**Kick-off: belt sorting robot**

Parcel hubs buying through our dealers want to add sorting capacity without building fixed conveyors. We will make a battery robot that carries one load across the hall and discharges it sideways from a powered belt into a chute.

**Loads.** Parcels up to 500 × 380 × 300 mm, and 400 × 300 mm Euro totes, up to 20 kg. The chutes fix the belt surface at 1,000 mm above the floor. A load must be clear of the belt within 1 s, to either side.

**Travel.** At least 2.2 m/s empty and 1.8 m/s loaded, turning on the spot inside an 850 mm circle. After an emergency stop it must halt within 3 m. Floors are level, with ridges and joints up to 4 mm. Customers have mezzanines, so the empty robot may weigh no more than 85 kg.

**Site.** The robots run in a closed area marked with floor codes, under the customer's Wi-Fi, and must notice fallen parcels. Halls are unheated, -10 to 40 °C. A leaking parcel must not disable the robot. Staff need a stop button in reach at front and rear, and one person must be able to push a dead robot aside.

**Charging.** At least three hours' work between charges. Our existing dock has three sprung pins, one above another at 107, 127 and 147 mm above the floor. They have flat 8 mm heads, press with 20 N each and carry up to 10 A. Allow 15 mm of sideways error.

**Service.** Dealers' technicians have ordinary hand tools. They must be able to change the belt, wheels and battery on site, without rewiring the robot.

**Making it.** We plan 1,000 a year, as a middle-priced product: cost matters, but downtime costs our customers more. We are a conveyor builder. The budget covers about a dozen modest tools, and we have one welder.

The designer's answer:

**A heavy load on a high perch**

The belt height decides most of this design. A 20 kg parcel has its centre about 1.15 m up, on a machine that must turn inside 850 mm. I aim for 75 kg empty, so 95 kg loaded. With the heavy parts low, I estimate the centre of mass at 0.38 m empty and 0.54 m loaded.

Three cases size the structure: the quick stop, a parcel at the very end of the belt, and a person leaning 300 N on a corner of the head. The last puts 300 × √(0.262² + 0.218²) = 102 N m into the column. For loose masses such as the battery I allow 3 g, for floor joints and transport.

**Keeping six wheels on the floor**

Two driven wheels on the middle axle turn the robot about its own centre. Car-like steering can't turn on the spot. Four castors carry the corners.

Drive wheels fixed to the chassis would lose grip whenever the castors stood on a 4 mm ridge. Each drive therefore hangs on a swing arm, with 4.8 mm of travel up and 5.4 mm down. A 77 N spring acts 170 mm from the pivot and the wheel 110 mm, which gives 77 × 170/110 = 119 N at the tyre. With the unit's own weight that makes about 165 N. The pivot lies 43 mm above the floor and 110 mm ahead of the axle, so traction changes the tyre's load by only 43/110 = 0.39 of itself. The tyres need a friction of about 0.5.

The castors keep 95 × 9.81 − 330 = 602 N. In the worst direction of travel, braking lifts two castors at about 1.6 m/s² with a centred load and 1.8 empty, but at about 1.1 with a load at the belt's front or rear edge. I set the quick stop to 0.9 m/s², loaded or empty.

**Throwing 20 kg without tipping**

With the castors trailing inward, their contacts lie 139 mm from the middle. They hold 602 × 0.139 = 84 N m sideways; I count on 79. A load 256 mm off the middle weighs 20 × 9.81 × 0.256 = 50 N m. Drawing it in or stopping it there at 0.8 m/s² adds 18 N m.

A throw from the middle may use 3 m/s². Its reaction is under 70 N m and points away from the load, so the net moment falls as the load moves out. The parcel's middle reaches the end in √(2 × 0.256/3) = 0.41 s.

**Column or cabinet**

A full-height cabinet, 400 mm square in 1.5 mm steel, would weigh about 14 kg between base and head, and put it half a metre up. A 100 × 5 mm aluminium tube weighs 3 kg and sees only 102,000/33,800 = 3 MPa. Four gussets at each end spread the load into an 8 mm foot plate and a 6 mm top plate. Four steel posts carry the foot plate from the chassis, a 10 mm steel tray that also serves as ballast.

**Wheel drives**

At the 85 kg limit plus payload, 1 m/s² and 2 % rolling resistance take 126 N, or 4.2 N m a wheel. A 0.64 N m servo motor with an 8:1 planetary gearbox gives 4.9 N m. At 3,000 rpm the 135 mm wheel could run 2.65 m/s; I set 2.2 empty and 2.0 loaded, because from 2.5 the gentle quick stop would take 2.5²/(2 × 0.9) = 3.5 m.

The wheel's hub runs in two 6805 bearings of its own, in a housing that reaches into the hollow wheel, so the gearbox carries hardly any of the wheel's load. Polyurethane tyres are moulded round a rib of the aluminium wheel and through eight holes in it.

**A belt inside 110 mm**

A separate motor like the wheels' is 60 mm square, but only 50 mm lie between the electronics' shelf and the slider bed. It would have to sink into the shelf's window, and would need a transmission as well. A 67 mm motor roller needs neither. Accelerating 20 kg at 3 m/s², with a bed friction of 0.3, takes about 120 N or 4 N m; it is rated 6.

The idler is a steel tube with aluminium caps, pressed in with at least 0.05 mm of interference. Cooling by 30 K takes 0.02 mm of that. Jack screws tension the belt, and a guide strip tracks it.

The two side plates stand on a flat undertray on their own bent feet. With the end guards and the rear plate off, nothing stands in the belt's way. The price is height: the lower run passes only about 2.5 mm above the lid over the cables, before it sags. It clears the lid only above 10.4 × 0.525²/(8 × 0.0025) = 143 N of belt tension, which has yet to be specified.

**Stops, power and a dead robot**

Both stop buttons lie in series on a two-channel relay. It takes the belt's torque off at once and tells the servo drives to brake by themselves. After 2.8 s, at rest, it removes the wheels' torque, the spring brakes close and the main contactor drops.

The battery holds 50.4 × 12 = 605 Wh: four hours at an estimated average of 150 W. Three silver-plated copper contacts meet the dock. A latching button opens the wheel brakes for pushing. With a flat battery, that takes a 24 V pack on a socket under the hatch.

**Cables that let the covers come off**

Only two cables, each 6.5 mm, climb the column: belt power and signals. They run forward under the duct lid, over an edge strip, and enter the belt loop from the front. The leads to the base covers lie in loops, so that a cover comes 300 mm away before anyone pulls a plug. Sockets in the head face windows in the side plates.

**Nine moulds and two weldments**

At 1,000 a year, moulds pay for the covers. Front and rear share the shell, rim, guard cap and fascia, so that eight cover and lamp moulds and one for the tyre suffice. They ask for even walls, draft, and 5 mm holes for M4 screws to absorb shrinkage.

The metal parts are cut from sheet and plate, bent, sawn, turned or milled, and the springs are coiled. Two foam seals need simple steel-rule dies. Welding is confined to the chassis and the column. One drilling jig sets both drive pivots in line.

**Building and servicing it**

The chassis takes its castors, then the complete drive units, electronics, posts, column and battery. The head is built on its front side plate, closed with the rear one and set on the column; all covers but the rims come last.

The covers offer no safe hold for lifting. Four nylon bow handles therefore hang under the head's undertray, two at the front and two at the rear, for four people at 75/4 = 19 kg each. Each handle pulls 55 mm outside the nearest screws to the column. That puts 184 × 0.055 = 10 N m into the 5 mm plate, about 22 MPa over the handle's length.

Fuses lie under a magnetic hatch. Wheels come off from outside. The battery slides out rearward once rear cover, rim and keeper are off and its three plugs are pulled. For the belt, the idler is slackened, the leads of the rear stop button, cap and photocells are unplugged, and the end guards, both fascias, the rear cap and the rear side plate come off. The column and its cables stay.

**Check against the brief**

- Belt height: met, 1,000 mm.
- Loads: met for size, with 434 mm between the side plates and 525 mm between roller axes. The 20 kg holds in the cases above, by calculation also at the front or rear edge of the belt. A narrow parcel there, 0.16 m off the middle, takes 20 × 9.81 × 0.16 = 31 N m of the 602 × 0.156 = 94 that the castors hold lengthwise, and lowers their limit from 1.6 to about 1.1 m/s². The quick stop stays below that with 0.9 m/s², and a loaded start is as gentle.
- Discharge: about 0.6 s from the middle by calculation; to be tested.
- Speeds: met by calculation at 48 V, 2.2 and 2.0 m/s; on a low battery to be tested.
- Turning circle: met, about 756 mm over the head's corners.
- Stopping: 2.2²/(2 × 0.9) = 2.7 m empty and 2.2 m loaded, before the relay's and drives' reaction. Empty, that may take only (3 − 2.69)/2.2 = 0.14 s: not shown until their response times are summed and tested. If they need more, the quick stop must rise, but stay below 1.1 m/s².
- Ridges: missed by calculation in reverse, and forward with a load at the belt's front edge; otherwise to be tested. The suspension's travel covers 4 mm, but from rest with a full load, two 50 mm castors need about 301 × 0.65 = 195 N to climb a sharp edge that high. At a friction of 0.5 the tyres give about 330 × 0.5/(1 − 0.5 × 0.39) = 205 N forward, but only 330 × 0.5/(1 + 0.5 × 0.39) = 138 N in reverse. A load at the front edge adds 31/0.312 = 99 N to the front castors, which then need 260 N. The controller therefore takes ridges front first, and backs into the dock only empty and with a run-up, to be tested. Larger castors or stronger wheel springs must be worked out before release.
- Mass: 75 kg, met by estimate; to be weighed.
- Running time and temperature range: missed for charging below 0 °C, otherwise to be tested. Ordinary lithium-ion cells mustn't be charged that cold, and the pack has no heater: for cold halls it needs one, or cells made for it.
- Dock: met, contacts at the three heights, with 20 mm of sideways room for a pin's head. The braked tyres hold 138 N against the pins' 3 × 20 = 60 N, and leads of at least 4 mm² carry the 10 A.
- Floor codes and Wi-Fi: provided for by a downward camera and a radio; to be tested.
- Fallen parcels: missed for flat ones. The front lidar scans one plane, 100 mm above the floor, and doesn't see anything flatter. That takes a depth camera aimed at the floor. Its place and a processor for its pictures have still to be worked out, and it must be tested on flat parcels beyond the 2.7 m stopping distance.
- Stop buttons: met, 942 mm up at the front and rear. In the base's rear panel, 133 mm above the floor, staff would have to stoop for one. The rear button's lead unplugs at the button, so that the fascia comes off.
- Pushing a dead robot: missed with a flat battery or no 24 V, when it takes the outside pack; otherwise one person easily overcomes the 95 × 9.81 × 0.02 = 19 N of rolling resistance, but the drag of motors and gearboxes must be measured. That pack must ride along, plugged in. Its place has still to be worked out, and so have its cells, which must open both brakes at -10 °C after months unused.
- Leaks: to be tested. Hatch and column are sealed, but the lidar slot and wheel arches stay open, and the varnish for the main boards isn't specified yet. I claim no IP class.
- Service: met by the layout; to be tried with hand tools.
- Tools: met, nine moulds and two steel-rule dies. Whether one welder keeps up with 1,000 robots a year depends on weld times still to be estimated.
- Cost: not costed; parts, tools and labour must be priced first.

One more weak spot remains. An emergency stop lets the belt coast, so a full load at its very end may lift the far castors for a moment. The robot should only rock: bed friction makes that 50 + 20 × 0.3 × 9.81 × 1.15 = 118 N m, and the near wheel on its bump stop holds 95 × 9.81 × 0.223 = 208 N m. A tilt test must confirm it.

The model that follows lacks the depth camera, the pack that rides along, the larger castors or stronger springs for ridges, and a battery that charges below 0 °C; all four hold up its release.

design.py (build123d, millimetres) builds the pieces and their assembly, and ends with product, the parts list, where each made piece names the folder of its shop programs. Its other words: bodies: what moves as one, the first standing still; joins: how the copies of a body hold; joints: a tree, each at 0 in the pose drawn; loose: taken away before the rest moves; flexible: thin and springy; stops: copies that meet at the end of a range; couples: gears, screws, belts and cables; rolls: how it runs on the floor; springs: their two ends; cables: drawn only; order: each copy with the way it comes from, and how far; show: about six seconds of the product at work; along: threaded on before the wire is fixed; prop: only held or worked on; in_place: wound, tied or threaded where it sits; carries: the load of its use; yearly: how many are made in a year; spec: the ratings, loads, sizes and flows of such a product; drives: what moves each axis; tools: tool points with their payload; unit: two parts of one bought reducer or screw; tolerances: datums, sizes and fits that matter, by piece. Part 1 of 4:

FILE: design.py
"""Belt sorting robot: a two-wheel base, a fixed column and a cross belt. The front faces -y, the belt runs along x."""

import math
from functools import cache

from build123d import *


# Base covers
BASE_R = 280
BASE_FLAT = 241  # middle to the flat sides
BASE_CORNER = 80
BASE_TOP = 189
SHOULDER_R = 258  # where the top starts to fall
SHOULDER_SLOPE = 30
SHOULDER_BLEND = 25
SHOULDER_EDGE = 7
SIDE_FACET = (226, 40)  # along the top of each flat: where it starts, and its slope
WALL = 3
DRAFT = 1
SEAM = 0.3
SHELL_GAP = 1  # each shell's edge from the axle
OPENING_R = 202.5
GUTTER_R = 191.5  # its inner wall, under the foot plate
GUTTER_Z = (173, 178.5)  # floor and brim
GUTTER_WALL = 2.4
GUTTER_END = 8  # it spills this far from the axle, over the tray's notch for the wheel
ARCH_R = 72
ARCH_Z = 69
RIM_TOP = 65
RIM_RELIEF = (60, 2)  # width with its ramps, and wall, at the cover brackets
RIM_FLANGE = (264, 25)  # inner radius, degrees each way
RIM_DRAFT = 0.6
RIM_LUGS = (-58, -13, 13, 58)  # degrees from the front
RIM_LUG_R = 264
PANEL_ANGLE = 60
PANEL_TOP = 171
PANEL_CORNER = 18
PANEL_BOSSES = ((-188, -189), (-55, -258), (55, -258), (188, -189))
PANEL_BOSS_Z = 163
TAB_W = 16
TAB_T = 2.2
TAB_RIB = (2, 11)
COVER_HOLE = 5  # for M4, with room for the mouldings' shrinkage
TOP_SCREW = (215, 73)
COVER_SCREW_Z = 74
SIDE_SCREW_Y = 80
PANEL_SCREW_ANGLE = 44
STRIP_ANGLE = 29
STRIP_Z = 132
STRIP_L = 144
STRIP_H = 12
STRIP_BOSS_X = 79
STRIP_BOARD_R = 254
LENS_T = 1.8
SCAN_Z = 100
SCAN_SLOT = (120, 15)
POCKET_X = 130.5
POCKET_Z = 129
POCKET = (85, 56)
POCKET_ANGLE = 28
POCKET_FLOOR = 252
BUTTON_Z = 133
BUTTONS_AT = (3, 35)  # along the pocket's floor
DOCK_POCKET = (64, 74)
DOCK_Z = 127
DOCK_FLOOR = 264
CONTACT_BLOCK = (56, 66, 6)
CONTACT = (48, 14, 5)
CONTACT_SEAT = (CONTACT[0] + 0.4, CONTACT[1] + 0.4)
CONTACT_SINK = 3
CONTACT_CORNER = 3.5
CONTACT_ROWS = (-20, 0, 20)
CONTACT_SCREWS = [(x, y) for y in CONTACT_ROWS for x in (-17, 17)]
TERMINALS = [(0, y) for y in CONTACT_ROWS]
CONTACT_SLEEVE = (8, 4.5, 9)
SLEEVE_HOLE = 8.5

# Chassis
TRAY_Z = 20
TRAY_T = 10
TRAY_TOP = TRAY_Z + TRAY_T
TRAY_INSET = 2
WHEEL_NOTCH = (200, 64)
ARM_NOTCH = (176, 43)
EYE_D = 76
RIB = (95, 22, 4)
RIB_AT = (122, 39)
CASTOR_R = 232  # as far out as the rim lets them swing
CASTOR_ANGLE = 42  # from the front and the rear
CASTOR_D = 50
CASTOR_H = 70
CASTOR_TRAIL = 16
CASTOR_PLATE = 60
CASTOR_HOLES = 48
CASTOR_ROOM = 48  # the wheel sweeps 41.6, so that what it picks up falls through
CASTOR_MOUTH = 60  # each well opens through the tray's edge
BRIDGE_T = 8
BRIDGE_BEND = 10
BRIDGE_W = 64
BRIDGE_LEG = (-13, 33)  # along the radius, from the castor's axis
BRIDGE_TAIL = (10, 54)  # half width and reach; it narrows to let the pivot block down
BRIDGE_TAB = (24, 8)  # length, depth in the tray
TAB_PLAY = 0.2
SHEET_T = 2  # the inside radius of a bend is one thickness, unless it is named
BRACKET_T = 4
BRACKET_W = 16
BRACKET_H = 52
BRACKET_PLAY = 0.1
BRACKET_FOOT = 19  # upright to the foot's screw
BRACKET_FOLD = [(-BRACKET_FOOT - 8, 0), (0, 0), (-BRACKET_H * math.tan(math.radians(DRAFT)), BRACKET_H)]
HOOP_W = 16
HOOP_X = TOP_SCREW[0]
HOOP_SPAN = 98
HOOP_SCREW = 118
POST = (20, 45)

# Column
FOOT_R = 198
FOOT_T = 8
FOOT_TOP = 188
FOOT_SCREW_R = 146
FOOT_SCREW_PAIR = 26
DIAGONALS = (45, 135, 225, 315)
POST_H = FOOT_TOP - FOOT_T - TRAY_TOP
HATCH_R = (78, 177)
HATCH_MARGIN = 41  # from the gussets
HATCH_GAP = 0.6
HATCH_T = 6
HATCH_SEAL = (4, 3)  # width and free thickness
MAGNET = (10, 5)
MAGNET_PLAY = 0.4  # room for the powder coat and the glue
MAGNETS = ((-69, -147), (0, -92), (69, -147))
LEDGE_W = 7
LEDGE_T = 3
COLUMN_D = 100
COLUMN_WALL = 5
CABLE_WAY = 80
GUSSET = (78, 112, 4)
GUSSET_ARC = 140
GUSSET_TIP = 2
TOP_PLATE_R = 140
TOP_PLATE_T = 6
TOP_SCREW_R = 122
TONGUE = (52, 196)  # the floor of the cable duct: width, reach
EDGE_STRIP = (12, 0.5)  # width and thickness

# Wheel drives; x from the middle of the robot
TYRE_D = 135
TYRE_W = 40
AXLE_Z = TYRE_D / 2
WHEEL_D = 100
WHEEL_X = 203
WHEEL_SCREW_R = 13
WHEEL_SCREWS = 8
WHEEL_RECESS = (38, 36)  # diameter, floor
WHEEL_DISH = (45, 40, 1.5)  # outer and inner radius, depth

# Hubs, gear motors and suspension
WHEEL_HOLLOW = (88, 29)
WHEEL_SEAT = 32
WHEEL_RIB = (119, 28, 2)  # inside the tyre: diameter, width, chamfer
TYRE_KEYS = (5, 54.5, 8)  # holes through the rib: diameter, radius, number
GEAR_RATIO = 8
FRAME = 60  # servo flange 60: spigot 50, four M5 on a circle of 70, shaft 14
SPIGOT_D = 50
FRAME_SCREW_R = 35
SHAFT_D = 14
KEY = (5, 20)  # DIN 6885
KEY_AT = 21
KEYWAY_TO = 9.3
GEARBOX_L = 52
MOTOR_L = 55
BRAKE_L = 27
ENCODER_L = 18
ARM_X = 180
ARM_T = 20
ARM_BOSS = 36
ARM_EYE = 11
ARM_WAIST = (-50, -27)  # it clears the tray here
ARM_NOSE = (74, 7)  # length, half height
ARM_HOLE = 12
ARM_SWING = (-2.8, 2.5)  # the wheel drops 5.4 and rises 4.8
PIVOT_Y = -110
PIVOT_Z = 43  # low and far ahead, so that traction changes the tyre's load by only 0.39 of itself
PIN_D = 14
PIN_HEAD = (18, 3)
PIN_PLAY = 0.03
PIN_PRESS = 0.03
PIN_BAND = (-0.002, 0.009)  # about the pressed seat: 14 s6
PIN_END_PLAY = 0.2
BUSH = (16, 12, 22, 1)  # outside, length, flange, its thickness
PIVOT_BLOCK = (48, 45, 25)
PIVOT_NOSE = 12  # the block's front face, ahead of the pin
PIVOT_SCREWS = ((-8, 18), (8, 18))  # from the middle of the pin
PIVOT_DOWELS = ((-18, 26), (18, 26))
DOWEL = (6, 16)
DOWEL_PLAY = 0.02
DOWEL_SLOT = (7, 9)  # length and depth; the second dowel only sets the block's direction
SPRING_Y = 60
SPRING_D = 22
SPRING_WIRE = 2.2
SPRING_COILS = 8
SPRING_FITTED = 52
SPRING_FREE = 72  # 3.8 N/mm, 77 N; with the unit's weight 165 N on each tyre
ROD_D = 8
ROD_TOP = 112
ROD_THREAD = 28
ROD_TAP = 12
ROD_FOOT = (18, 16.8)
ROD_FLATS = (16, 10)  # across, height
BUFFER_BORE = 7.8  # the buffer washers grip the post
BUFFER_T = 5
CAP_T = 3
CAP_D = 25
CAP_BORE = 8.3
CAP_SLEEVE = (16, 39.2)
HUB_BEARING = (25, 37, 7)  # 6805
HUB_BEARINGS_X = (188, 211)
HUB_X = 184
HUB_SHOULDER_D = 28.5
HUB_FLANGE = (36, 13)
HOUSING_FLANGE = (82, 6)
HOUSING_SPIGOT_L = 16.5
HOUSING_NOSE_D = 46
HOUSING_LIP = (33, 2.5)
HOUSING_PLAY = 0.01  # H7: the outer rings stand still and slide in
GEAR_SHAFT_PLAY = 0.03  # in the hub, which the key drives

# Electrics
BATTERY = (96, 172, 136)  # it slides out between the rear castors
BATTERY_Y = 123
BATTERY_PLUGS = {"power": (168, 150, 18), "data": (168, 122, 12), "charge": (192, 110, 24)}  # upright in its -x side, behind the rail: y, z, length
BATTERY_HANDLE = (76, 40, 12, 60)  # width, reach, bar, height
CRADLE_W = 90
PAD = (70, 25, 6)
PAD_FITTED = 4
RAIL_T = 3
RAIL_W = 80
RAIL_PLAY = 0.5
RAIL_X = BATTERY[0] / 2 + RAIL_PLAY
RAIL_Y = 104
RAIL_H = BATTERY[2] + RAIL_PLAY
RAIL_FOOT = 76
RAIL_LIP = 36
RAIL_FOLD = [(-RAIL_FOOT, 0), (-RAIL_X, 0), (-RAIL_X, RAIL_H), (RAIL_LIP - RAIL_X, RAIL_H)]
RAIL_SCREWS = [(x, y) for x in (8 - RAIL_FOOT, RAIL_FOOT - 8) for y in (-25, 25)]
KEEPER_Y = BATTERY_Y + BATTERY[1] / 2 + PAD_FITTED
KEEPER_W = 80
KEEPER_FOLD = [(0, 40), (0, 0), (30, 0)]
KEEPER_SCREWS = [(20, y) for y in (-25, 25)]
DECK_Z = 110
DECK_T = 3
DECK_TOP = DECK_Z + DECK_T
DECK_LEGS = ((-130, 50), (130, 50), (-66, -125), (66, -125))
DECK_GROMMETS = [(x, -73) for x in (-33, -11, 11, 33)]
GROMMET_HOLE = 16
GROMMET_PLAY = 0.3
TIE = (3.6, 1.2)
TIES_Y = (-62, -184)
TIE_SPAN = 15
TIE_HOLE = 5
TRUNK_D = 6.5  # each drive's supply, 2 x 1.5 mm2, and the column's signal cable, 14 x 0.14 mm2
LUG = (9.5, 4.3, 1)  # ring, hole, thickness
LUG_BARREL = (5.6, 7.5, 6.2)  # diameter, start, length
LUG_SLEEVE = (6.7, 8.3, 13.5)
BOARD_T = 1.6
BOARD_CORNER = 2
BOARD_HOLE = 3.2
BOARD_LIFT = 10
POWER_BOARD = (110, 96)
POWER_AT = (0, -132)  # under the hatch
FUSES = {"main": (17, 19), "belt": (-17, 19), "right drive": (22, 7), "left drive": (-22, 7)}
FUSE_PEG = 2.4
POWER_SOCKET_H = 10.5
POWER_PLUGS = {"battery": (34, 32), "contactor": (0, 32), "belt": (-26, 32), "left drive": (-44, 7), "right drive": (44, 7), "converter": (44, -28), "resistor": (-47, -26),
               "coil": (-16, -42), "relay": (18, -42), "rescue inlet": (-40, 20), "rescue": (-50, 20)}
DECK_NOTCH = (32, -188)  # half width and end; two leads go down here
POWER_CARRIER = (57, -83, -216)  # half width, rear and front edge
CARRIER_SCREWS = ((45, -208), (-45, -208))  # ahead of the foot plate
CARRIER_STUDS = ((22, -92), (-22, -92))
STUD = (5.4, 3, 5)  # shank, neck, head
STUD_PLAY = 0.3
CONTROL_BOARD = (130, 96)
CONTROL_Z = 128  # it stands upright on the outer face of a rear column post
POST_SCREWS = ((0, 30), (0, -30))
CONTROL_PLUGS = {"head": (22, 36), "left drive": (47, 27), "rescue": (59, 18), "left light": (47, 9), "radio": (59, 0), "supply": (48, -9), "camera": (59, -18), "lidar": (47, -27),
                 "battery": (36, -35), "safety": (14, -43), "right light": (-58, 18), "right drive": (-47, 27), "power button": (-28, 32), "release button": (-8, 37)}
LOOM_X = 58  # its leads to the front pass one above the other between battery and servo drive
HEAD_BOARD = (116, 50)
SOCKETS_Y = 186  # the head's sockets face the side plates' windows from here
HEAD_BOARD_AT = (106, HEAD_BOARD[1] / 2 - SOCKETS_Y)
HEAD_PLUGS = {"driver": (-38, -18), "stop": (-22, -15), "front cap": (-2, -18), "column": (28, -18), "rear cap": (0, 18), "rear stop": (30, 18)}
COUPLER = (30, 24, 20)
COUPLER_AT = (HEAD_BOARD_AT[0], SOCKETS_Y - COUPLER[1] / 2 - 6)
STRIP_BOARD = (168, 16)
BAR_BOARD = (244, 22)
EAR = 7  # a bought unit's screws lie this far outside its case
SERVO_DRIVE = (84, 64, 34)
SERVO_AT = (108, 0)
RELAY = (70, 76, 23)
RELAY_Y = -165
RELAY_PLUG = (24, 14)  # along its rear and its right face, and height
CONVERTER = (66, 36, 24)
CONVERTER_PLUGS = (22, 6)  # along its side, under the shell's roof
UNIT_PLUG_Z = 7
UNIT_SHIFT = 7  # converter and radio lie this far inside the castors' axes
RESISTOR = (66, 36, 24)
RESISTOR_AT = (-72, -180)
RESISTOR_PLUG = (20, 10)
RADIO = (66, 36, 22)
RADIO_PLUGS = (-6, 8, 22)
CONTACTOR_Y = -73
CONTACTOR_PLUG_Z = 32
CONTACTOR_SCREW = 27
CAMERA_SCREWS = ((0, 28), (0, -28))  # a driver reaches them through the tray's eye
CAMERA_EAR_T = 3
CAMERA_PLUG = (-12, -22, -20)
LIDAR_Y = -242
LIDAR_Z = SCAN_Z - 47
LIDAR_SCREWS = 40
LIDAR_FOOT = 41
LIDAR_BRACKET_W = 32
ANTENNA_AT = (66, -216)
ROLLER_DRIVER = (147, 155, 42)
DRIVER_AT = (-103, ROLLER_DRIVER[1] / 2 + 6 - SOCKETS_Y)
DRIVER_PLUGS = {"feedback": -50, "motor": -25, "supply": 0, "signal": 38}
DRIVER_PLUG_Z = 11

# Head; on its faces y runs up from the underside and z outward from the side plate's inner face
BELT_TOP = 1000
HEAD_W = 600
HEAD_Z = 917
HEAD_H = 110
HEAD_INNER = 217  # middle to the side plates
HEAD_CHIN = (225, 15)  # where the underside starts to rise, and by how much
HEAD_CORNER = 16
PLATE_T = 3
FACE_Z = 30
FACE_WALL = 2.5
FACE_EDGE = 3
FACE_BEVEL = (19, 17)
DIP = ((127, 48), (186, 78))  # the seam between fascia and cap
RECESS_AT = (225, 53)
RECESS = (38, 19)
RECESS_SCREWS = 20
BLOCK = (20, 36)
KEY_WINDOW = (11, 18)
STOP_Y = 25
STOP_BOSS = (43, 5)
STOP_HOLE = 22.5  # 22 mm panel device
BUTTON_HOLE = 19.5  # 19 mm panel device
BAR = (250, 11)
BAR_Y = 57.5
BAR_BOSS = (85, 11.5)
BAR_BOARD_Z = 17
CELLS_X = (-262, 0, 262)
CELL_Y = 98  # the screws
CELL_SCREWS = 26
CELL_EYE = (18, 10)
CELL_EYE_Y = 90
CELL_PLAY = 0.4
CELL = (32, 20, 10)
STRAP = (26, 68, 3)
STRAP_AT = (184, 68)
STRAP_CAP_SCREWS = ((-6.5, 26), (6.5, 26))
STRAP_PLATE_SCREWS = ((0, -8), (0, -26))
PLATE_WINDOW = (120, 50)  # a hand's way to the sockets inside the belt
PLATE_WINDOW_AT = (106, 48)
PLATE_FOOT = (37, 218)  # each side plate stands on the undertray on two bent feet: from and to
PLATE_NOTCH = 13  # frees the feet, and lets the column's cables out between them
BELT_W = 428  # 3 from each side plate, 4 with the guide's play: no finger reaches a nip
BELT_T = 2
ROLLER_X = 262.5
ROLLER_D = 67
ROLLER_L = 428
ROLLER_Z = BELT_TOP - BELT_T - ROLLER_D / 2

# Roller shafts, idler and head frame
GUIDE_Y = 190
GROOVE = (10, 4)
ROLLER_SHAFT = (20, 468, 17)  # M20 x 1.5, length, across the flats
ANCHOR = (36, 52, 12)
ANCHOR_SCREWS = ((-12, -19), (12, 19))
ANCHOR_SET_SCREW = (6, 16)
FLATS_PLAY = (0.5, 0.4)  # round the roller's shaft, and over flats
IDLER_D = 65  # stock tube
IDLER_WALL = 2.5
IDLER_SEAT = (61, 25)
IDLER_PRESS = 0.09  # the aluminium caps stay tight in the steel tube in frost
IDLER_Z = BELT_TOP - BELT_T - IDLER_D / 2
IDLER_BEARING = (17, 40, 12)  # 6203-2RS, clearance C3 for the pressed outer ring
IDLER_CAP = (34, 24)  # length outside and inside the tube
IDLER_BORE = 32
IDLER_SHAFT = (22, 476, 10)  # diameter, length, across the flats
IDLER_FLOAT = 0.5  # on each side of each inner ring
IDLER_NUT_D = 12
IDLER_THREAD = (218.6, 227.5)  # M12 x 1
IDLER_TIP_D = 10.6
IDLER_JOURNAL_END = ROLLER_L / 2 + IDLER_FLOAT
IDLER_SPACER = (22, 12.5, HEAD_INNER - IDLER_JOURNAL_END)  # it backs the side plate under the whole nut
IDLER_FLATS_FROM = HEAD_INNER - 1
TAKE_UP = (-13, 3)  # from -11 the guide strip passes over the rollers
JACK_D = 5
JACK_L = 40
JACK_Y = 231
BED_T = 1.5
BED_W = 398  # it ends beside the guide strip
MEMBER = (12, 50)
MEMBER_CORNER = 2
GUIDE_NOTCH = (14, 3)
MEMBERS_X = (-206, 0, 206)
MEMBER_Z = BELT_TOP - BELT_T - BED_T - MEMBER[1] / 2
MEMBER_SCREWS = 30
BED_SCREWS_Y = (-150, 0, 150)
BED_SCREW_DROP = 12
SHELF = (428, 2 * SOCKETS_Y)
SHELF_WINDOW = (172, 176)
SHELF_WINDOW_Y = 80
SHELF_Z = MEMBER_Z - MEMBER[1] / 2 - SHEET_T
SHELF_SCREW_Y = 120

# Underside of the head, and its load
GUARD_T = 1.5
GUARD_W = 430
GUARD_TONGUE = (354, 222)  # width between the side plates' feet, and where it ends
GUARD_SETTING = 5  # sets the gap to the belt
UNDERTRAY_T = 5
PLATE_FOLD = [(-37, UNDERTRAY_T), (PLATE_T, UNDERTRAY_T), (PLATE_T, HEAD_H)]
GUARD_FOLD = [(198, UNDERTRAY_T), (HEAD_CHIN[0] + 20, UNDERTRAY_T), (HEAD_W / 2 - 0.5, HEAD_CHIN[1]), (HEAD_W / 2 - 0.5, 33)]
GUARD_SCREWS = [(207, y) for y in (-160, 0, 160)]
UNDERTRAY_TOP = HEAD_Z + UNDERTRAY_T
UNDERTRAY_HOLE = 50
DUCT_W = 32
LID = (68, 204, 1.5)  # width, reach, thickness
LID_TAPE = (8, 4)
DRAIN = (8, 170)  # diameter, place
UNDERTRAY_L = 440
UNDERTRAY_W = 2 * (HEAD_INNER + PLATE_T) - 1
UNDERTRAY_SCREWS_X = (-195, -125, -55, 55, 125, 195)
UNDERTRAY_SCREW_Y = 201
GRIP = (112, 55, 12, 20)  # between its screws, reach, thickness, width; the head screws pass through it
GRIP_AT = (98, 168)
COLUMN_L = HEAD_Z - TOP_PLATE_T - FOOT_TOP
TOTE = (300, 400, 212)
TOTE_X = 16
THROW = 256  # the load's middle, just before it tips over a roller

# Motion, in m/s, m/s2 and s
TOP_SPEED = 2.2  # empty; the controller allows 2.0 with a load
TRAVEL_RAMP = 0.9  # loaded; 1.5 empty
QUICK_STOP = 0.9  # set in the servo drives, empty or loaded
STOP_DELAY = math.ceil(10 * (TOP_SPEED / QUICK_STOP + 0.3)) / 10
BELT_RAMP = 0.8  # to draw in or stop a load that lies off the middle

# Screws and fits
LEAD_IN = 0.5
RING_PRESS = 0.03  # P6: an aluminium seat for an outer ring that turns
CLEAR = {3: 3.4, 4: 4.5, 5: 5.5, 6: 6.6, 8: 9}
PITCH = {3: 0.5, 4: 0.7, 5: 0.8, 6: 1, 8: 1.25}
SINK_D = {3: 6.9, 6: 13.6}  # ISO 10642
STANDOFF_HOLE = 4.2
CLINCH_HOLE = {3: 4.2, 4: 5.4, 6: 8.7}
INSERT = (4, 3, 6)  # heat-set M3: hole, thread, length

SIDES = (1, -1)
QUARTERS = ((1, 1), (-1, 1), (-1, -1), (1, -1))
UP = (Align.CENTER, Align.CENTER, Align.MIN)
DOWN = (Align.CENTER, Align.CENTER, Align.MAX)


def tan(degrees):
    return math.tan(math.radians(degrees))


def turned(x, y, degrees):
    c, s = math.cos(math.radians(degrees)), math.sin(math.radians(degrees))
    return x * c - y * s, x * s + y * c


def ring(radius, count, start=0):
    return [turned(radius, 0, start + 360 * k / count) for k in range(count)]


def four(x, y):
    return [(i * x, j * y) for i, j in QUARTERS]


def board_holes(size, at=(0, 0)):
    return [(at[0] + x, at[1] + y) for x, y in four(size[0] / 2 - 5, size[1] / 2 - 5)]


def outline(corners):
    """A flat face through corners (x, y) or (x, y, radius)."""
    if sum(a[0] * b[1] - b[0] * a[1] for a, b in zip(corners, [*corners[1:], corners[0]])) < 0:
        corners = corners[::-1]
    face = Face(Wire.make_polygon([c[:2] for c in corners]))
    for x, y, radius in (c for c in corners if len(c) == 3):
        face = face.fillet_2d(radius, [face.vertices().sort_by_distance((x, y, 0))[0]])
    return face


def mirrored(half):
    """The corners of one half, and those of the other one."""
    return [*half, *((-c[0], *c[1:]) for c in half[::-1])]


def section(corners):
    """An outline in the XZ plane, to be revolved about z or extruded along y."""
    return Plane.XZ * outline(corners)


def beside(line, distance):
    """The line through these corners, moved to its left."""
    ways = [(Vector(b[:2]) - Vector(a[:2])).normalized() for a, b in zip(line, line[1:])]
    lefts = [Vector(-w.Y, w.X) for w in ways]
    moves = [(a + b) * (distance / (1 + a.dot(b))) for a, b in zip([lefts[0], *lefts], [*lefts, lefts[-1]])]
    return [(c[0] + m.X, c[1] + m.Y) for c, m in zip(line, moves)]


def folded(line, t, radius=None):
    """The section of a bent sheet that lies to the left of the line."""
    near, far, r = list(line), beside(line, t), radius or t
    for k, (a, b, c) in enumerate(zip(line, line[1:], line[2:]), 1):
        left = (b[0] - a[0]) * (c[1] - b[1]) > (b[1] - a[1]) * (c[0] - b[0])
        near[k], far[k] = (*near[k], r + t if left else r), (*far[k], r if left else r + t)
    return section(near + far[::-1])


def hat(half, height, screw):
    """The line of a hat-shaped bracket with a screw in each foot."""
    return mirrored([(-screw - 8, 0), (-half, 0), (-half, height)])


HOOP_FOLD = hat(HOOP_SPAN, BASE_TOP - WALL - BRACKET_T - TRAY_TOP, HOOP_SCREW)
LIDAR_FOLD = hat(27, LIDAR_Z - SHEET_T - TRAY_TOP, LIDAR_FOOT)
CRADLE_FOLD = [(-BATTERY[1] / 2 - SHEET_T, 24), (-BATTERY[1] / 2 - SHEET_T, 0), (BATTERY[1] / 2, 0)]
BED_FOLD = mirrored([(MEMBERS_X[0] - MEMBER[0] / 2, -20), (MEMBERS_X[0] - MEMBER[0] / 2, 0)])
BRIDGE_FOLD = mirrored([(-CASTOR_ROOM, -BRIDGE_TAB[1]), (-CASTOR_ROOM, CASTOR_H - TRAY_TOP)])
BRIDGES = [Rot(0, 0, a) * Pos(0, CASTOR_R) for a in (-CASTOR_ANGLE, CASTOR_ANGLE, 180 - CASTOR_ANGLE, 180 + CASTOR_ANGLE)]  # y points outward
BRIDGE_MID = sum(BRIDGE_LEG) / 2
ARM_MID = ARM_X + ARM_T / 2
ARM_PIVOT = (PIVOT_Y, PIVOT_Z - AXLE_Z)
PIVOT_X = ARM_X - BUSH[3] - PIVOT_BLOCK[0] / 2
TRAY_PIVOT_SCREWS, TRAY_DOWELS = [[(s * PIVOT_X + x, PIVOT_Y + y) for s in SIDES for x, y in points] for points in (PIVOT_SCREWS, PIVOT_DOWELS)]
FOOT_SCREWS = [turned(FOOT_SCREW_R, s * FOOT_SCREW_PAIR / 2, a) for a in DIAGONALS for s in SIDES]
TOP_PLATE_SCREWS = ring(TOP_SCREW_R, 8, 22.5)
CASTOR_SCREWS = four(CASTOR_HOLES / 2, CASTOR_HOLES / 2)
FRAME_SCREWS = ring(FRAME_SCREW_R, 4, 45)
HUB_SCREWS = ring(WHEEL_SCREW_R, WHEEL_SCREWS, 22.5)
FASCIA_SCREWS = [(x, RECESS_AT[1] + y) for x, y in four(RECESS_AT[0], RECESS_SCREWS / 2)]
PLATE_CELL_SCREWS = [(x + s * CELL_SCREWS / 2, CELL_Y) for x in CELLS_X for s in SIDES]
STRAPS = [(s * STRAP_AT[0], STRAP_AT[1]) for s in SIDES]
CAP_SCREWS, STRAP_SCREWS = [[(x + u, y + v) for x, y in STRAPS for u, v in points] for points in (STRAP_CAP_SCREWS, STRAP_PLATE_SCREWS)]
UNDERTRAY_SCREWS = [(x, -s * UNDERTRAY_SCREW_Y) for s in SIDES for x in UNDERTRAY_SCREWS_X]
GRIP_SCREWS = [(x + s * GRIP[0] / 2, y) for x, y in four(*GRIP_AT) for s in SIDES]
PLATE_MEMBER_SCREWS = [(x, MEMBER_Z - HEAD_Z + s * MEMBER_SCREWS / 2) for x in MEMBERS_X for s in SIDES]
SHELF_SCREWS = [(x, s * SHELF_SCREW_Y) for x in MEMBERS_X for s in SIDES]
POWER_STANDOFFS = board_holes(POWER_BOARD, POWER_AT)
SERVO_SCREWS = [(i * SERVO_AT[0] + j * (SERVO_DRIVE[0] / 2 + EAR), SERVO_AT[1]) for i, j in QUARTERS]
ANTENNAS = [(s * ANTENNA_AT[0], ANTENNA_AT[1]) for s in SIDES]
DRIVER_SCREWS = [(x + s * (size[0] / 2 + EAR), y) for (x, y), size in ((DRIVER_AT, ROLLER_DRIVER), (COUPLER_AT, COUPLER)) for s in SIDES]
BRACKET_IN = WALL - (RIM_TOP - TRAY_TOP) * tan(DRAFT)  # the covers' inner face, carried down to the tray
PANEL_SEATS = [(*turned(BASE_R - BRACKET_IN, 0, a), a) for a in (e + s * PANEL_SCREW_ANGLE for e in (90, 270) for s in SIDES)]  # on the castor bridges
BRACKETS = [(x, y, 0 if x > 0 else 180) for x, y in four(BASE_FLAT - BRACKET_IN, SIDE_SCREW_Y)]
BRACKET_SCREWS = [(x - turned(BRACKET_FOOT, 0, a)[0], y - turned(BRACKET_FOOT, 0, a)[1]) for x, y, a in BRACKETS] + four(HOOP_X, HOOP_SCREW)
UNIT_SCREWS = [(s * x, y) for x, y in ((LIDAR_FOOT, LIDAR_Y), (CONTACTOR_SCREW, CONTACTOR_Y), (RELAY[0] / 2 + EAR, RELAY_Y)) for s in SIDES]
UNIT_SCREWS += [(RESISTOR_AT[0], RESISTOR_AT[1] + s * (RESISTOR[0] / 2 + EAR)) for s in SIDES]
BATTERY_SCREWS = [(x, RAIL_Y + y) for x, y in RAIL_SCREWS] + [(y, KEEPER_Y + x) for x, y in KEEPER_SCREWS]
RIM_SCREWS = [turned(0, -RIM_LUG_R, end + a) for end in (0, 180) for a in RIM_LUGS]
SUNK_SCREWS = [(s * ARM_MID, SPRING_Y) for s in SIDES] + FOOT_SCREWS


# Base covers


def plan(inset):
    """The base from above: a circle with two flats."""
    with BuildSketch() as shape:
        Circle(BASE_R - inset)
        Rectangle(2 * (BASE_FLAT - inset), 3 * BASE_R, mode=Mode.INTERSECT)
        fillet(shape.vertices(), BASE_CORNER - inset)
    return shape.face()


@cache
def skin(inset):
    """The base's body above the rim."""
    top, knee = BASE_TOP - inset, SHOULDER_R - inset * tan(SHOULDER_SLOPE / 2)
    with BuildPart() as body:
        extrude(Pos(0, 0, RIM_TOP) * plan(inset), BASE_TOP, taper=DRAFT)
        crown = section([(0, 0), (knee + 40, 0), (knee + 40, top - 40 * tan(SHOULDER_SLOPE)), (knee, top, SHOULDER_BLEND - inset), (0, top)])
        revolve(crown, mode=Mode.INTERSECT)
        walls = [f for f in body.faces() if abs(f.normal_at().Z) < 0.1]
        fillet([e for f in walls for e in f.edges() if e.bounding_box().min.Z > SCAN_Z], SHOULDER_EDGE - inset)
        facet = beside([(SIDE_FACET[0] + u, BASE_TOP - u * tan(SIDE_FACET[1])) for u in (30, -10)], inset)
        extrude(section(mirrored([(facet[0][0], 0), *facet])), BASE_R + 1, both=True, mode=Mode.INTERSECT)
    return body.part


def band(outer, inner, low, high):
    """The section of the base's round wall between two depths under its skin; inner = None reaches the axis."""
    radius = lambda inset, z: 0 if inset is None else BASE_R - inset - (z - RIM_TOP) * tan(DRAFT)
    return section([(radius(i, z), z) for i, z in ((inner, low), (outer, low), (outer, high), (inner, high))])


def panel_room(gap):
    """What a black panel takes out of its shell."""
    lean = (PANEL_TOP - RIM_TOP) * tan(DRAFT)
    edge = [(-400, 2 * RIM_TOP - PANEL_TOP), (lean - gap, 2 * RIM_TOP - PANEL_TOP), (-lean - gap, PANEL_TOP - gap, PANEL_CORNER - gap), (-400, PANEL_TOP - gap)]
    with BuildPart() as room:
        extrude(Rot(0, 0, PANEL_ANGLE) * section(edge), 400)
        split(bisect_by=Plane.YZ)
        mirror(about=Plane.YZ)
    return room.part


def opening():
    """The section of the round opening for the foot plate, with the gutter under the gap between them."""
    floor, brim = GUTTER_Z
    gutter = [(0, brim), (GUTTER_R - 0.2, brim), (GUTTER_R, floor, 1), (OPENING_R - 0.5, floor, 1)]
    return section([*gutter, (OPENING_R, BASE_TOP - 2), (OPENING_R + 3, BASE_TOP + 1), (0, BASE_TOP + 1)])


def on_bracket(x, y, angle):
    """Where a cover's screw meets its bracket; z points out of the cover."""
    return Location((x, y, TRAY_TOP), (0, 0, angle)) * Rot(0, 90 - DRAFT, 0) * Pos(TRAY_TOP - COVER_SCREW_Z, 0, 0)


def facing(y, z=0):
    """A plane that faces the front, this far ahead of the axle."""
    return Plane((0, -y, z), (1, 0, 0), (0, -1, 0))


def pocket_floor(side):
    return Plane(Rot(0, 0, side * POCKET_ANGLE) * facing(POCKET_FLOOR, BUTTON_Z).location)


def screw_boss(d, length, depth, pilot=0.8):
    """A drafted boss for a tapping screw or an insert, with its mouth at z = 0."""
    with BuildPart() as boss:
        Cone(d, d + length * tan(DRAFT), length, align=UP)
        Cone(pilot * d / 2, pilot * d / 2 - depth * tan(0.5), depth, align=UP, mode=Mode.SUBTRACT)
    return boss.part


def shell_moulding():
    with BuildPart() as inside:
        add(skin(WALL))
        inner, outer, low = GUTTER_R - GUTTER_WALL, OPENING_R + GUTTER_WALL, GUTTER_Z[0] - GUTTER_WALL
        revolve(section([(inner, low, 2), (outer - 0.5, low, 2), (outer, BASE_TOP), (inner - 0.5, BASE_TOP)]), mode=Mode.SUBTRACT)  # lip and gutter
        with BuildSketch(Plane.XY.offset(BASE_TOP)):  # tabs for the panel
            grown = 2 * (BASE_TOP - PANEL_BOSS_Z) * tan(0.6)
            with Locations(*[(x, y + TAB_T / 2) for x, y in PANEL_BOSSES]):
                Rectangle(TAB_W, TAB_T + grown)
        extrude(amount=PANEL_BOSS_Z - 7 - BASE_TOP, taper=0.6, mode=Mode.SUBTRACT)
        with BuildSketch(Plane.XY.offset(BASE_TOP)):  # two ribs behind each tab
            with Locations(*[(x + s * (TAB_W / 2 - TAB_RIB[0]), y + TAB_T / 2 + TAB_RIB[1] / 2) for x, y in PANEL_BOSSES for s in SIDES]):
                Rectangle(*TAB_RIB)
        extrude(amount=PANEL_BOSS_Z - 7 - BASE_TOP, taper=0.6, mode=Mode.SUBTRACT)
    with BuildPart() as shell:
        add(skin(0))
        add(inside.part, mode=Mode.SUBTRACT)
        revolve(opening(), mode=Mode.SUBTRACT)
        with BuildSketch(Plane.YZ):  # seam and wheel arch
            add(outline([(-SHELL_GAP - 200 * tan(0.6), 0), (300, 0), (300, 200), (-SHELL_GAP, 200)]))
            add(outline([(0, ARCH_Z + ARCH_R), (-ARCH_R + ARCH_R * tan(DRAFT), ARCH_Z + ARCH_R, ARCH_R - 1), (-ARCH_R - ARCH_Z * tan(DRAFT), 0), (0, 0)]))
        extrude(amount=BASE_R, both=True, mode=Mode.SUBTRACT)
        outlets = mirrored([(GUTTER_END + 1, low - 5), (GUTTER_END, GUTTER_Z[1] + 1)])
        extrude(Plane.YZ * outline(outlets), outer + 1, both=True, mode=Mode.SUBTRACT)
        add(panel_room(0) & Solid.revolve(band(-5, 3 * WALL, 0, BASE_TOP), 360, Axis.Z), mode=Mode.SUBTRACT)
        with Locations(*[(s * TOP_SCREW[0], -TOP_SCREW[1], BASE_TOP) for s in SIDES]):
            Cylinder(COVER_HOLE / 2, 3 * WALL, mode=Mode.SUBTRACT)
    return shell.part


def make_shell():
    with BuildPart() as shell:
        add(shell_moulding())
        with Locations(*[on_bracket(*b) for b in BRACKETS[2:]]):
            Cylinder(COVER_HOLE / 2, 3 * WALL, mode=Mode.SUBTRACT)
        with Locations(*[(x, y, PANEL_BOSS_Z) for x, y in PANEL_BOSSES]):
            Cylinder(2, 3 * TAB_T, rotation=(90, 0, 0), mode=Mode.SUBTRACT)
    return shell.part


def panel_blank():
    with BuildPart() as panel:
        with Locations(*[Location((x, y, PANEL_BOSS_Z), (90, 0, 0)) for x, y in PANEL_BOSSES]):
            add(screw_boss(3.5, 25, 11.8))
        revolve(band(1, None, RIM_TOP, BASE_TOP), mode=Mode.INTERSECT)
        add(skin(0) - skin(WALL))
        add(panel_room(SEAM), mode=Mode.INTERSECT)
    return panel.part


def strip_window(gap):
    """A light strip's window; it widens inward, where the strip's flange is glued on."""
    with BuildPart() as window:
        for out in (12, -8):
            with BuildSketch(facing(BASE_R - 10.5 + out, STRIP_Z)):
                Rectangle(STRIP_L - 2 * out * tan(STRIP_ANGLE + 2) - 2 * gap, STRIP_H - 2 * (out - 5) * tan(1.5) - 2 * gap)
        loft(ruled=True)
    return window.part


def front_moulding():
    with BuildPart() as panel:
        add(panel_blank())
        with Locations(*[Rot(0, 0, s * STRIP_ANGLE) for s in SIDES]):
            add(strip_window(0), mode=Mode.SUBTRACT)
        with BuildSketch(facing(BASE_R - 14, SCAN_Z)):
            RectangleRounded(*SCAN_SLOT, 3)
        extrude(amount=15, taper=DRAFT, mode=Mode.SUBTRACT)
    return panel.part


def make_front_panel():
    with BuildPart() as panel:
        add(front_moulding())
        with Locations(*[on_bracket(*b) for b in PANEL_SEATS[2:]]):
            Cylinder(COVER_HOLE / 2, 3 * WALL, mode=Mode.SUBTRACT)
    return panel.part


def rear_pockets(grown):
    """The two recesses of the rear panel."""
    pockets = []
    for x, z, size, floor in [(POCKET_X, POCKET_Z, POCKET, pocket_floor(1)), (0, DOCK_Z, DOCK_POCKET, facing(DOCK_FLOOR))]:
        with BuildPart() as pocket:
            with BuildSketch(Plane((x, -BASE_R, z), (1, 0, 0), (0, 1, 0))):
                RectangleRounded(size[0] + 2 * grown, size[1] + 2 * grown, 5 + grown)
            extrude(amount=100, taper=1.5)
            split(bisect_by=floor.offset(-grown))
        pockets.append(pocket.part)
    return pockets


def rear_moulding():
    with BuildPart() as panel:
        add(rear_pockets(WALL))
        revolve(band(1, None, RIM_TOP, BASE_TOP), mode=Mode.INTERSECT)
        add(panel_blank())
        add(rear_pockets(0), mode=Mode.SUBTRACT)
        with Locations(*[facing(DOCK_FLOOR, DOCK_Z).location * Pos(*p) for p in CONTACT_SCREWS]):
            Cylinder(CLEAR[4] / 2, 3 * WALL, mode=Mode.SUBTRACT)
        with Locations(*[facing(DOCK_FLOOR, DOCK_Z).location * Pos(*p) for p in TERMINALS]):
            Cylinder(SLEEVE_HOLE / 2, 3 * WALL, mode=Mode.SUBTRACT)
    return panel.part


def make_rear_panel():
    with BuildPart() as panel:
        add(rear_moulding())
        with Locations(*[pocket_floor(1).location * Pos(u, 0) for u in BUTTONS_AT]):
            Cylinder(BUTTON_HOLE / 2, 3 * WALL, mode=Mode.SUBTRACT)
        with Locations(*[on_bracket(*b) for b in PANEL_SEATS[2:]]):
            Cylinder(COVER_HOLE / 2, 3 * WALL, mode=Mode.SUBTRACT)
    return panel.part


def make_light_strip():
    with BuildPart() as flange:
        with Locations(*[facing(STRIP_BOARD_R, STRIP_Z).location * Pos(s * STRIP_BOSS_X, 0) for s in SIDES]):
            add(screw_boss(2.9, 14, 8.6))
        revolve(band(WALL + 0.5, None, RIM_TOP, BASE_TOP), mode=Mode.INTERSECT)
        revolve(band(WALL, WALL + LENS_T, RIM_TOP, BASE_TOP))
        with BuildSketch(facing(STRIP_BOARD_R - 1, STRIP_Z)):
            RectangleRounded(2 * STRIP_BOSS_X + 11, STRIP_H + 9, 2)
        extrude(amount=30, mode=Mode.INTERSECT)
    with BuildPart() as strip:
        revolve(band(0, WALL + 1, RIM_TOP, BASE_TOP))
        add(strip_window(0.15), mode=Mode.INTERSECT)
        add(flange.part)
        add(strip_window(LENS_T + 0.15) & Solid.revolve(band(LENS_T, 7, RIM_TOP, BASE_TOP), 360, Axis.Z), mode=Mode.SUBTRACT)
    return strip.part


def rim_body(inset):
    with BuildPart() as body:
        extrude(Location((0, 0, RIM_TOP - 2 * SEAM), (180, 0, 0)) * plan(inset), RIM_TOP - 2 * SEAM - TRAY_TOP, taper=RIM_DRAFT)
    return body.part


def make_rim():
    with BuildPart() as reliefs:
        with BuildSketch(Plane.XY.offset(RIM_TOP)):
            with Locations(*[Location((x, y), a - 90) for x, y, a in BRACKETS if y < 0]):
                add(outline(mirrored([(RIM_RELIEF[0] / 2, -3 * WALL), (RIM_RELIEF[0] / 2, -WALL), (BRACKET_W / 2, WALL / 2)])))
        extrude(amount=TRAY_Z - RIM_TOP, taper=RIM_DRAFT)
        add(rim_body(RIM_RELIEF[1]), mode=Mode.INTERSECT)
    with BuildPart() as rim:
        add(rim_body(0))
        fillet(rim.edges().group_by(Axis.Z)[0], 1.2)
        add([rim_body(WALL), reliefs.part], mode=Mode.SUBTRACT)
        extrude(Plane.YZ * outline([(-ARCH_R - RIM_TOP * tan(RIM_DRAFT), 0), (300, 0), (300, RIM_TOP), (-ARCH_R, RIM_TOP)]), BASE_R, both=True, mode=Mode.SUBTRACT)
        with BuildSketch(Plane.XY.offset(TRAY_TOP)):  # flange and lugs
            Circle(BASE_R - 2)
            Circle(RIM_FLANGE[0], mode=Mode.SUBTRACT)
            add(outline([(0, 0), *[turned(0, -2 * BASE_R, s * RIM_FLANGE[1]) for s in SIDES]]), mode=Mode.INTERSECT)
            with Locations(*[Rot(0, 0, a) * Pos(0, -RIM_LUG_R) for a in RIM_LUGS]):
                add(outline(mirrored([(14, RIM_LUG_R - BASE_R + 2.1), (7, 7, 4)])))
                Circle(COVER_HOLE / 2, mode=Mode.SUBTRACT)
            add(plan(WALL - 0.5), mode=Mode.INTERSECT)
        extrude(amount=WALL)
    return rim.part


def make_contact_block():
    with BuildPart() as block:
        with BuildSketch():
            RectangleRounded(*CONTACT_BLOCK[:2], 4)
            holes(CLEAR[4], CONTACT_SCREWS)
            holes(SLEEVE_HOLE, TERMINALS)
        extrude(amount=CONTACT_BLOCK[2])
        with BuildSketch(Plane.XY.offset(CONTACT_BLOCK[2])):
            with Locations(*TERMINALS):
                RectangleRounded(*CONTACT_SEAT, CONTACT_CORNER)
        extrude(amount=-CONTACT_SINK, mode=Mode.SUBTRACT)
    return block.part

def make_charging_contact():
    with BuildPart() as contact:
        with BuildSketch():
            RectangleRounded(*CONTACT[:2], CONTACT_CORNER)
            holes(4, [p for p in CONTACT_SCREWS + TERMINALS if p[1] == 0])
        extrude(amount=CONTACT[2])
    return contact.part


def make_contact_sleeve():
    """It carries the charging current through the wall, so that no plastic lies in the terminal's clamp."""
    return spacer(*CONTACT_SLEEVE)


# Head covers


def head_outline(inset):
    edge = beside([(0, 0), (HEAD_CHIN[0], 0), (HEAD_W / 2, HEAD_CHIN[1]), (HEAD_W / 2, HEAD_H), (0, HEAD_H)], inset)
    return outline(mirrored([(*p, r - inset) for p, r in zip(edge[1:], (60, 10, HEAD_CORNER))]))


@cache
def face_body(inset, upper):
    """The body of a guard cap (upper) or a fascia."""
    bevel = beside([(HEAD_W / 2 + FACE_BEVEL[0], FACE_Z - 2 * FACE_BEVEL[1]), (HEAD_W / 2 - FACE_BEVEL[0], FACE_Z), (0, FACE_Z)], inset)
    seam = beside(mirrored([(-HEAD_W, DIP[1][1]), (-DIP[1][0], DIP[1][1]), (-DIP[0][0], DIP[0][1])]), (inset + SEAM / 2) * (1 if upper else -1))
    far = 2 * HEAD_H if upper else -HEAD_H
    with BuildPart() as body:
        extrude(Pos(0, 0, PLATE_T) * head_outline(inset), FACE_Z, taper=DRAFT)
        extrude(section(mirrored([bevel[0], (*bevel[1], 8 - inset)])), 2 * HEAD_H, both=True, mode=Mode.INTERSECT)
        walls = [f for f in body.faces() if abs(f.normal_at().Z) < 0.1]
        fillet([e for f in walls for e in f.edges() if e.bounding_box().min.Z > PLATE_T + 1], max(FACE_EDGE - inset, 1))
        extrude(Pos(0, 0, PLATE_T) * outline([seam[0], *[(*p, 6) for p in seam[1:-1]], seam[-1], (HEAD_W, far), (-HEAD_W, far)]), FACE_Z, taper=0.6, mode=Mode.INTERSECT)
    return body.part


def key_windows():
    """The windows through which a key reaches the jack screws; the front one tracks the belt."""
    with BuildPart() as windows:
        with BuildSketch(Plane.XY.offset(JACK_Y - HEAD_INNER - 3.2)):
            with Locations(*[(s * (HEAD_W / 2 - KEY_WINDOW[0] + 10), IDLER_Z - HEAD_Z + 3) for s in SIDES]):
                RectangleRounded(20, KEY_WINDOW[1], 3)
        extrude(amount=FACE_Z, taper=-DRAFT)
    return windows.part


def recesses(wall):
    """The oval recesses for the fascia's screws, with a wall this thick."""
    top, floor = FACE_Z - 0.4 * wall, PLATE_T + BLOCK[0] + FACE_WALL - wall
    with BuildPart() as ovals:
        with BuildSketch(*[Plane((s * RECESS_AT[0], RECESS_AT[1], top), (0, 1, 0), (0, 0, -1)) for s in SIDES]):
            SlotOverall(RECESS[0] + 2 * wall, RECESS[1] + 2 * wall)
        extrude(amount=top - floor, taper=35)
    return ovals.part


def strap_ways():
    """Notches in the walls along the seam, through which the guard cap's straps pass"""
    with BuildPart() as ways:
        with BuildSketch():
            with Locations(*STRAPS):
                Rectangle(STRAP[0] + 3, STRAP[1] / 2)
        extrude(amount=PLATE_T + STRAP[2] + SEAM, taper=3)
    return ways.part


def fascia_blank():
    with BuildPart() as fascia:
        add(face_body(0, False))
        add(face_body(FACE_WALL, False), mode=Mode.SUBTRACT)
        add(strap_ways(), mode=Mode.SUBTRACT)
        add(recesses(FACE_WALL))
        add(recesses(0), mode=Mode.SUBTRACT)
        with Locations(*[(x, y, FACE_Z) for x, y in FASCIA_SCREWS]):
            Hole(COVER_HOLE / 2, 10)
    return fascia.part


def stop_boss(inset):
    return Solid.make_cone(STOP_BOSS[0] / 2 + 0.3 - inset, STOP_BOSS[0] / 2 - 0.9 - inset, STOP_BOSS[1] + FACE_WALL - inset, Plane((0, STOP_Y, FACE_Z - FACE_WALL)))


def make_fascia():
    with BuildPart() as fascia:
        add(fascia_blank())
        add(key_windows(), mode=Mode.SUBTRACT)
        add(stop_boss(0))
        add(stop_boss(FACE_WALL), mode=Mode.SUBTRACT)
        with Locations((0, STOP_Y, FACE_Z + STOP_BOSS[1])):
            Hole(STOP_HOLE / 2, 5)
    return fascia.part


def make_guard_cap():
    mouth = PLATE_T + STRAP[2]
    with BuildPart() as cap:
        add(face_body(0, True))
        add(face_body(FACE_WALL, True), mode=Mode.SUBTRACT)
        add(strap_ways(), mode=Mode.SUBTRACT)
        with Locations(*[(x, y, mouth) for x, y in CAP_SCREWS]):
            add(screw_boss(INSERT[0], FACE_Z - mouth - 1.5, FACE_Z - mouth - FACE_WALL, 1))
        with BuildSketch(Plane((0, BAR_Y, FACE_Z))):
            SlotOverall(*BAR)
        extrude(amount=-FACE_WALL, mode=Mode.SUBTRACT)
    return cap.part


def make_cap_strap():
    """It brings the guard cap's fastening down behind the fascia"""
    with BuildPart() as strap:
        with BuildSketch():
            RectangleRounded(*STRAP[:2], 3)
            holes(COVER_HOLE, STRAP_PLATE_SCREWS)
        extrude(amount=STRAP[2])
        with Locations(*[Location(p, (180, 0, 0)) for p in STRAP_CAP_SCREWS]):
            CounterSinkHole(CLEAR[3] / 2, SINK_D[3] / 2, STRAP[2], 90)
    return strap.part


def make_light_bar():
    """z = 0 lies on the cap's inner face."""
    length = FACE_Z - FACE_WALL - BAR_BOARD_Z
    with BuildPart() as bar:
        extrude(outline(mirrored([(BAR[0] / 2 + 2, -BAR[1] / 2 - 0.6, 4), (BAR[0] / 2 + 2, BAR_BOSS[1] + 5, 4)])), -LENS_T)
        with BuildSketch():
            SlotOverall(BAR[0] - 0.8, BAR[1] - 0.3)
        extrude(amount=FACE_WALL + 0.5, taper=DRAFT)
        with BuildSketch(Plane.XY.offset(-LENS_T)):
            SlotOverall(BAR[0] - 0.8 - 2 * LENS_T, BAR[1] - 0.3 - 2 * LENS_T)
        extrude(amount=FACE_WALL + 0.5, taper=DRAFT, mode=Mode.SUBTRACT)
        with Locations(*[(s * BAR_BOSS[0], BAR_BOSS[1], -length) for s in SIDES]):
            add(screw_boss(2.9, length - 1, length - LENS_T))
    return bar.part


# Chassis


def holes(d, places):
    """Cuts round holes from the sketch that is being drawn."""
    add([Pos(*p) * Face(Wire.make_circle(d / 2)) for p in places], mode=Mode.SUBTRACT)


def tapped(d, depth):
    """A blind tapped hole from z = 0 down, with the drilled length and the point beneath it."""
    core, drilled = (d - PITCH[d]) / 2, depth + 2 * PITCH[d]
    return Solid.revolve(section([(0, 0), (d / 2, 0), (d / 2, -depth), (core, -depth), (core, -drilled), (0, -drilled - core * tan(31))]), 360, Axis.Z)


def make_chassis_tray():
    with BuildPart() as tray:
        with BuildSketch():
            add(plan(TRAY_INSET))
            for s in SIDES:
                half = [(BASE_R, WHEEL_NOTCH[1]), (*WHEEL_NOTCH, 5), (WHEEL_NOTCH[0], ARM_NOTCH[1], 3), (*ARM_NOTCH, 5)]
                add(outline([(s * c[0], j * c[1], *c[2:]) for j in SIDES for c in half[::j]]), mode=Mode.SUBTRACT)
            holes(EYE_D, [(0, 0)])
            with Locations(*BRIDGES):  # the castors' wells
                Circle(CASTOR_ROOM, mode=Mode.SUBTRACT)
                Rectangle(CASTOR_MOUTH, 2 * CASTOR_ROOM, align=(Align.CENTER, Align.MIN), mode=Mode.SUBTRACT)
                with Locations((0, BRIDGE_MID)):  # notches for the bridge's tabs
                    Rectangle(2 * (CASTOR_ROOM + BRIDGE_T) + TAB_PLAY, BRIDGE_TAB[0] + TAB_PLAY, mode=Mode.SUBTRACT)
            holes(4, BRACKET_SCREWS + UNIT_SCREWS + RIM_SCREWS)
            holes(5, [*DECK_LEGS, *BATTERY_SCREWS])
            holes(6, TRAY_PIVOT_SCREWS)
            holes(DOWEL[0] - DOWEL_PLAY, TRAY_DOWELS)
        extrude(amount=TRAY_T)
        with Locations(*[Location(p, (180, 0, 0)) for p in SUNK_SCREWS]):
            CounterSinkHole(CLEAR[6] / 2, SINK_D[6] / 2, TRAY_T, 90)
    return tray.part


def make_chassis_rib():
    with BuildPart() as rib:
        extrude(outline(mirrored([(RIB[0] / 2, 0), (RIB[0] / 2, 8), (RIB[0] / 2 - 16, RIB[1], 6)])), RIB[2])
    return rib.part


def bridge_seats():
    """Where a panel's screw enters a castor bridge, on a left and on a right one."""
    return [Pos(0, -CASTOR_R, -TRAY_TOP) * Rot(0, 0, s * CASTOR_ANGLE) * on_bracket(*seat) for s, seat in zip((-1, 1), PANEL_SEATS)]


def make_castor_bridge():
    """y points outward; its nose carries the panel."""
    half, span = BRIDGE_W / 2, CASTOR_ROOM + 2 * BRIDGE_T
    with BuildPart() as bridge:
        extrude(folded(BRIDGE_FOLD, BRIDGE_T, BRIDGE_BEND), CASTOR_PLATE, both=True)
        with BuildSketch():
            add(outline(mirrored([(BRIDGE_TAIL[0], -BRIDGE_TAIL[1], 8), (half, -half, 8), (half, BRIDGE_LEG[0], 4), (span, BRIDGE_LEG[0]), (span, BRIDGE_LEG[1]), (half, BRIDGE_LEG[1], 4), (half, CASTOR_PLATE)])))
            with Locations((0, -CASTOR_R)):
                Circle(BASE_R - WALL - (COVER_SCREW_Z - RIM_TOP) * tan(DRAFT) - BRACKET_PLAY, mode=Mode.INTERSECT)
        extrude(amount=CASTOR_H, both=True, mode=Mode.INTERSECT)
        with Locations(*[(0, BRIDGE_MID + s * (BRIDGE_TAB[0] + CASTOR_PLATE) / 2) for s in SIDES]):  # shoulders that stand on the tray
            Box(2 * span, CASTOR_PLATE, BRIDGE_TAB[1], align=DOWN, mode=Mode.SUBTRACT)
        with Locations(*CASTOR_SCREWS):
            Hole(6 / 2)
        with Locations((0, -UNIT_SHIFT)), GridLocations(0, CONVERTER[0] + 2 * EAR, 1, 2):
            Hole(4 / 2)
        with Locations(*bridge_seats()):
            add(tapped(4, BRIDGE_T), mode=Mode.SUBTRACT)
    return bridge.part


def make_column_post():
    with BuildPart() as post:
        Box(*POST, POST_H, align=UP)
        with Locations(*[Location((0, s * FOOT_SCREW_PAIR / 2, z), (turn, 0, 0)) for s in SIDES for z, turn in ((0, 180), (POST_H, 0))]):
            add(tapped(6, 15), mode=Mode.SUBTRACT)
        with Locations(*[Location((POST[0] / 2, y, CONTROL_Z - TRAY_TOP + z), (0, 90, 0)) for y, z in POST_SCREWS]):
            add(tapped(4, 10), mode=Mode.SUBTRACT)
    return post.part


def make_cover_bracket():
    with BuildPart() as bracket:
        extrude(folded(BRACKET_FOLD, BRACKET_T), BRACKET_W / 2, both=True)
        with Locations((-BRACKET_FOOT, 0)):
            Hole(CLEAR[4] / 2)
        with Locations(Pos(0, 0, -TRAY_TOP) * on_bracket(0, 0, 0)):
            Hole(4 / 2, 2 * BRACKET_T)
    return bracket.part


def make_wheel_hoop():
    with BuildPart() as hoop:
        extrude(folded(HOOP_FOLD, BRACKET_T), HOOP_W / 2, both=True)
        with GridLocations(2 * HOOP_SCREW, 0, 2, 1):
            Hole(CLEAR[4] / 2)
        with GridLocations(2 * TOP_SCREW[1], 0, 2, 1):
            Hole(4 / 2)
    return hoop.part


def make_battery_cradle():
    """x runs toward the robot's rear."""
    with BuildPart() as cradle:
        extrude(folded(CRADLE_FOLD, SHEET_T), CRADLE_W / 2, both=True)
        with BuildSketch():
            with Locations((RAIL_Y - BATTERY_Y, 0)):
                RectangleRounded(RAIL_W, 2 * RAIL_FOOT, 3)
            holes(CLEAR[5], [(RAIL_Y - BATTERY_Y + y, x) for x, y in RAIL_SCREWS])
        extrude(amount=SHEET_T)
    return cradle.part


def make_battery_rail():
    with BuildPart() as rail:
        extrude(folded(RAIL_FOLD, RAIL_T), RAIL_W / 2, both=True)
        with Locations(*RAIL_SCREWS):
            Hole(CLEAR[5] / 2)
    return rail.part


def make_battery_keeper():
    """x runs toward the robot's rear."""
    with BuildPart() as keeper:
        extrude(folded(KEEPER_FOLD, BRACKET_T), KEEPER_W / 2, both=True)
        with Locations(*KEEPER_SCREWS):
            Hole(CLEAR[5] / 2)
    return keeper.part


def make_lidar_bracket():
    with BuildPart() as bracket:
        extrude(folded(LIDAR_FOLD, SHEET_T), LIDAR_BRACKET_W / 2, both=True)
        with GridLocations(2 * LIDAR_FOOT, 0, 2, 1):
            Hole(CLEAR[4] / 2)
        with GridLocations(LIDAR_SCREWS, 0, 2, 1):
            Hole(CLEAR[3] / 2)
    return bracket.part


def make_deck():
    with BuildPart() as deck:
        with BuildSketch():
            add(outline(mirrored([(x, y, 4) for x, y in ((100, 34), (100, 60), (165, 60), (165, -38), (57, -38), (57, -95), (76, -114), (76, -228), (DECK_NOTCH[0], -228), DECK_NOTCH)])))
            holes(CLEAR[5], DECK_LEGS)
            holes(GROMMET_HOLE, DECK_GROMMETS)
            holes(STUD[0], CARRIER_STUDS)
            holes(CLINCH_HOLE[3], CAMERA_SCREWS)
            holes(CLINCH_HOLE[4], [*SERVO_SCREWS, *CARRIER_SCREWS])
            holes(CLEAR[6], ANTENNAS)
        extrude(amount=DECK_T)
    return deck.part


def make_power_carrier():
    """Its rear slots slide under two studs, so that only the front screws need a driver."""
    half, rear, front = POWER_CARRIER
    (x, y), slot = CARRIER_STUDS[0], (STUD[1] + STUD_PLAY) / 2
    flank = lambda s: [(x + s * (slot + 2), rear), (x + s * slot, rear - 3), (x + s * slot, y - 2 * slot, 1)]
    with BuildPart() as carrier:
        with BuildSketch():
            add(outline(mirrored([*flank(-1), *flank(1)[::-1], (half, rear, 3), (half, front, 4), (DECK_NOTCH[0], front, 4), (*DECK_NOTCH, 4)])))
            holes(STANDOFF_HOLE, POWER_STANDOFFS)
            holes(CLEAR[4], CARRIER_SCREWS)
        extrude(amount=SHEET_T)
    return carrier.part


def make_control_carrier():
    with BuildPart() as carrier:
        with BuildSketch():
            RectangleRounded(CONTROL_BOARD[0] + 2, CONTROL_BOARD[1] + 2, 4)
            holes(STANDOFF_HOLE, board_holes(CONTROL_BOARD))
            holes(CLEAR[4], POST_SCREWS)
        extrude(amount=SHEET_T)
    return carrier.part


# Column


def hatch_outline(grown):
    apex = (HATCH_MARGIN - grown) * math.sqrt(2)
    with BuildSketch() as shape:
        Circle(HATCH_R[1] + grown)
        Circle(HATCH_R[0] - grown, mode=Mode.SUBTRACT)
        add(outline([(0, -apex), (FOOT_R, -apex - FOOT_R), (-FOOT_R, -apex - FOOT_R)]), mode=Mode.INTERSECT)
        fillet(shape.vertices(), max(3 + grown, 2))
    return shape.face()
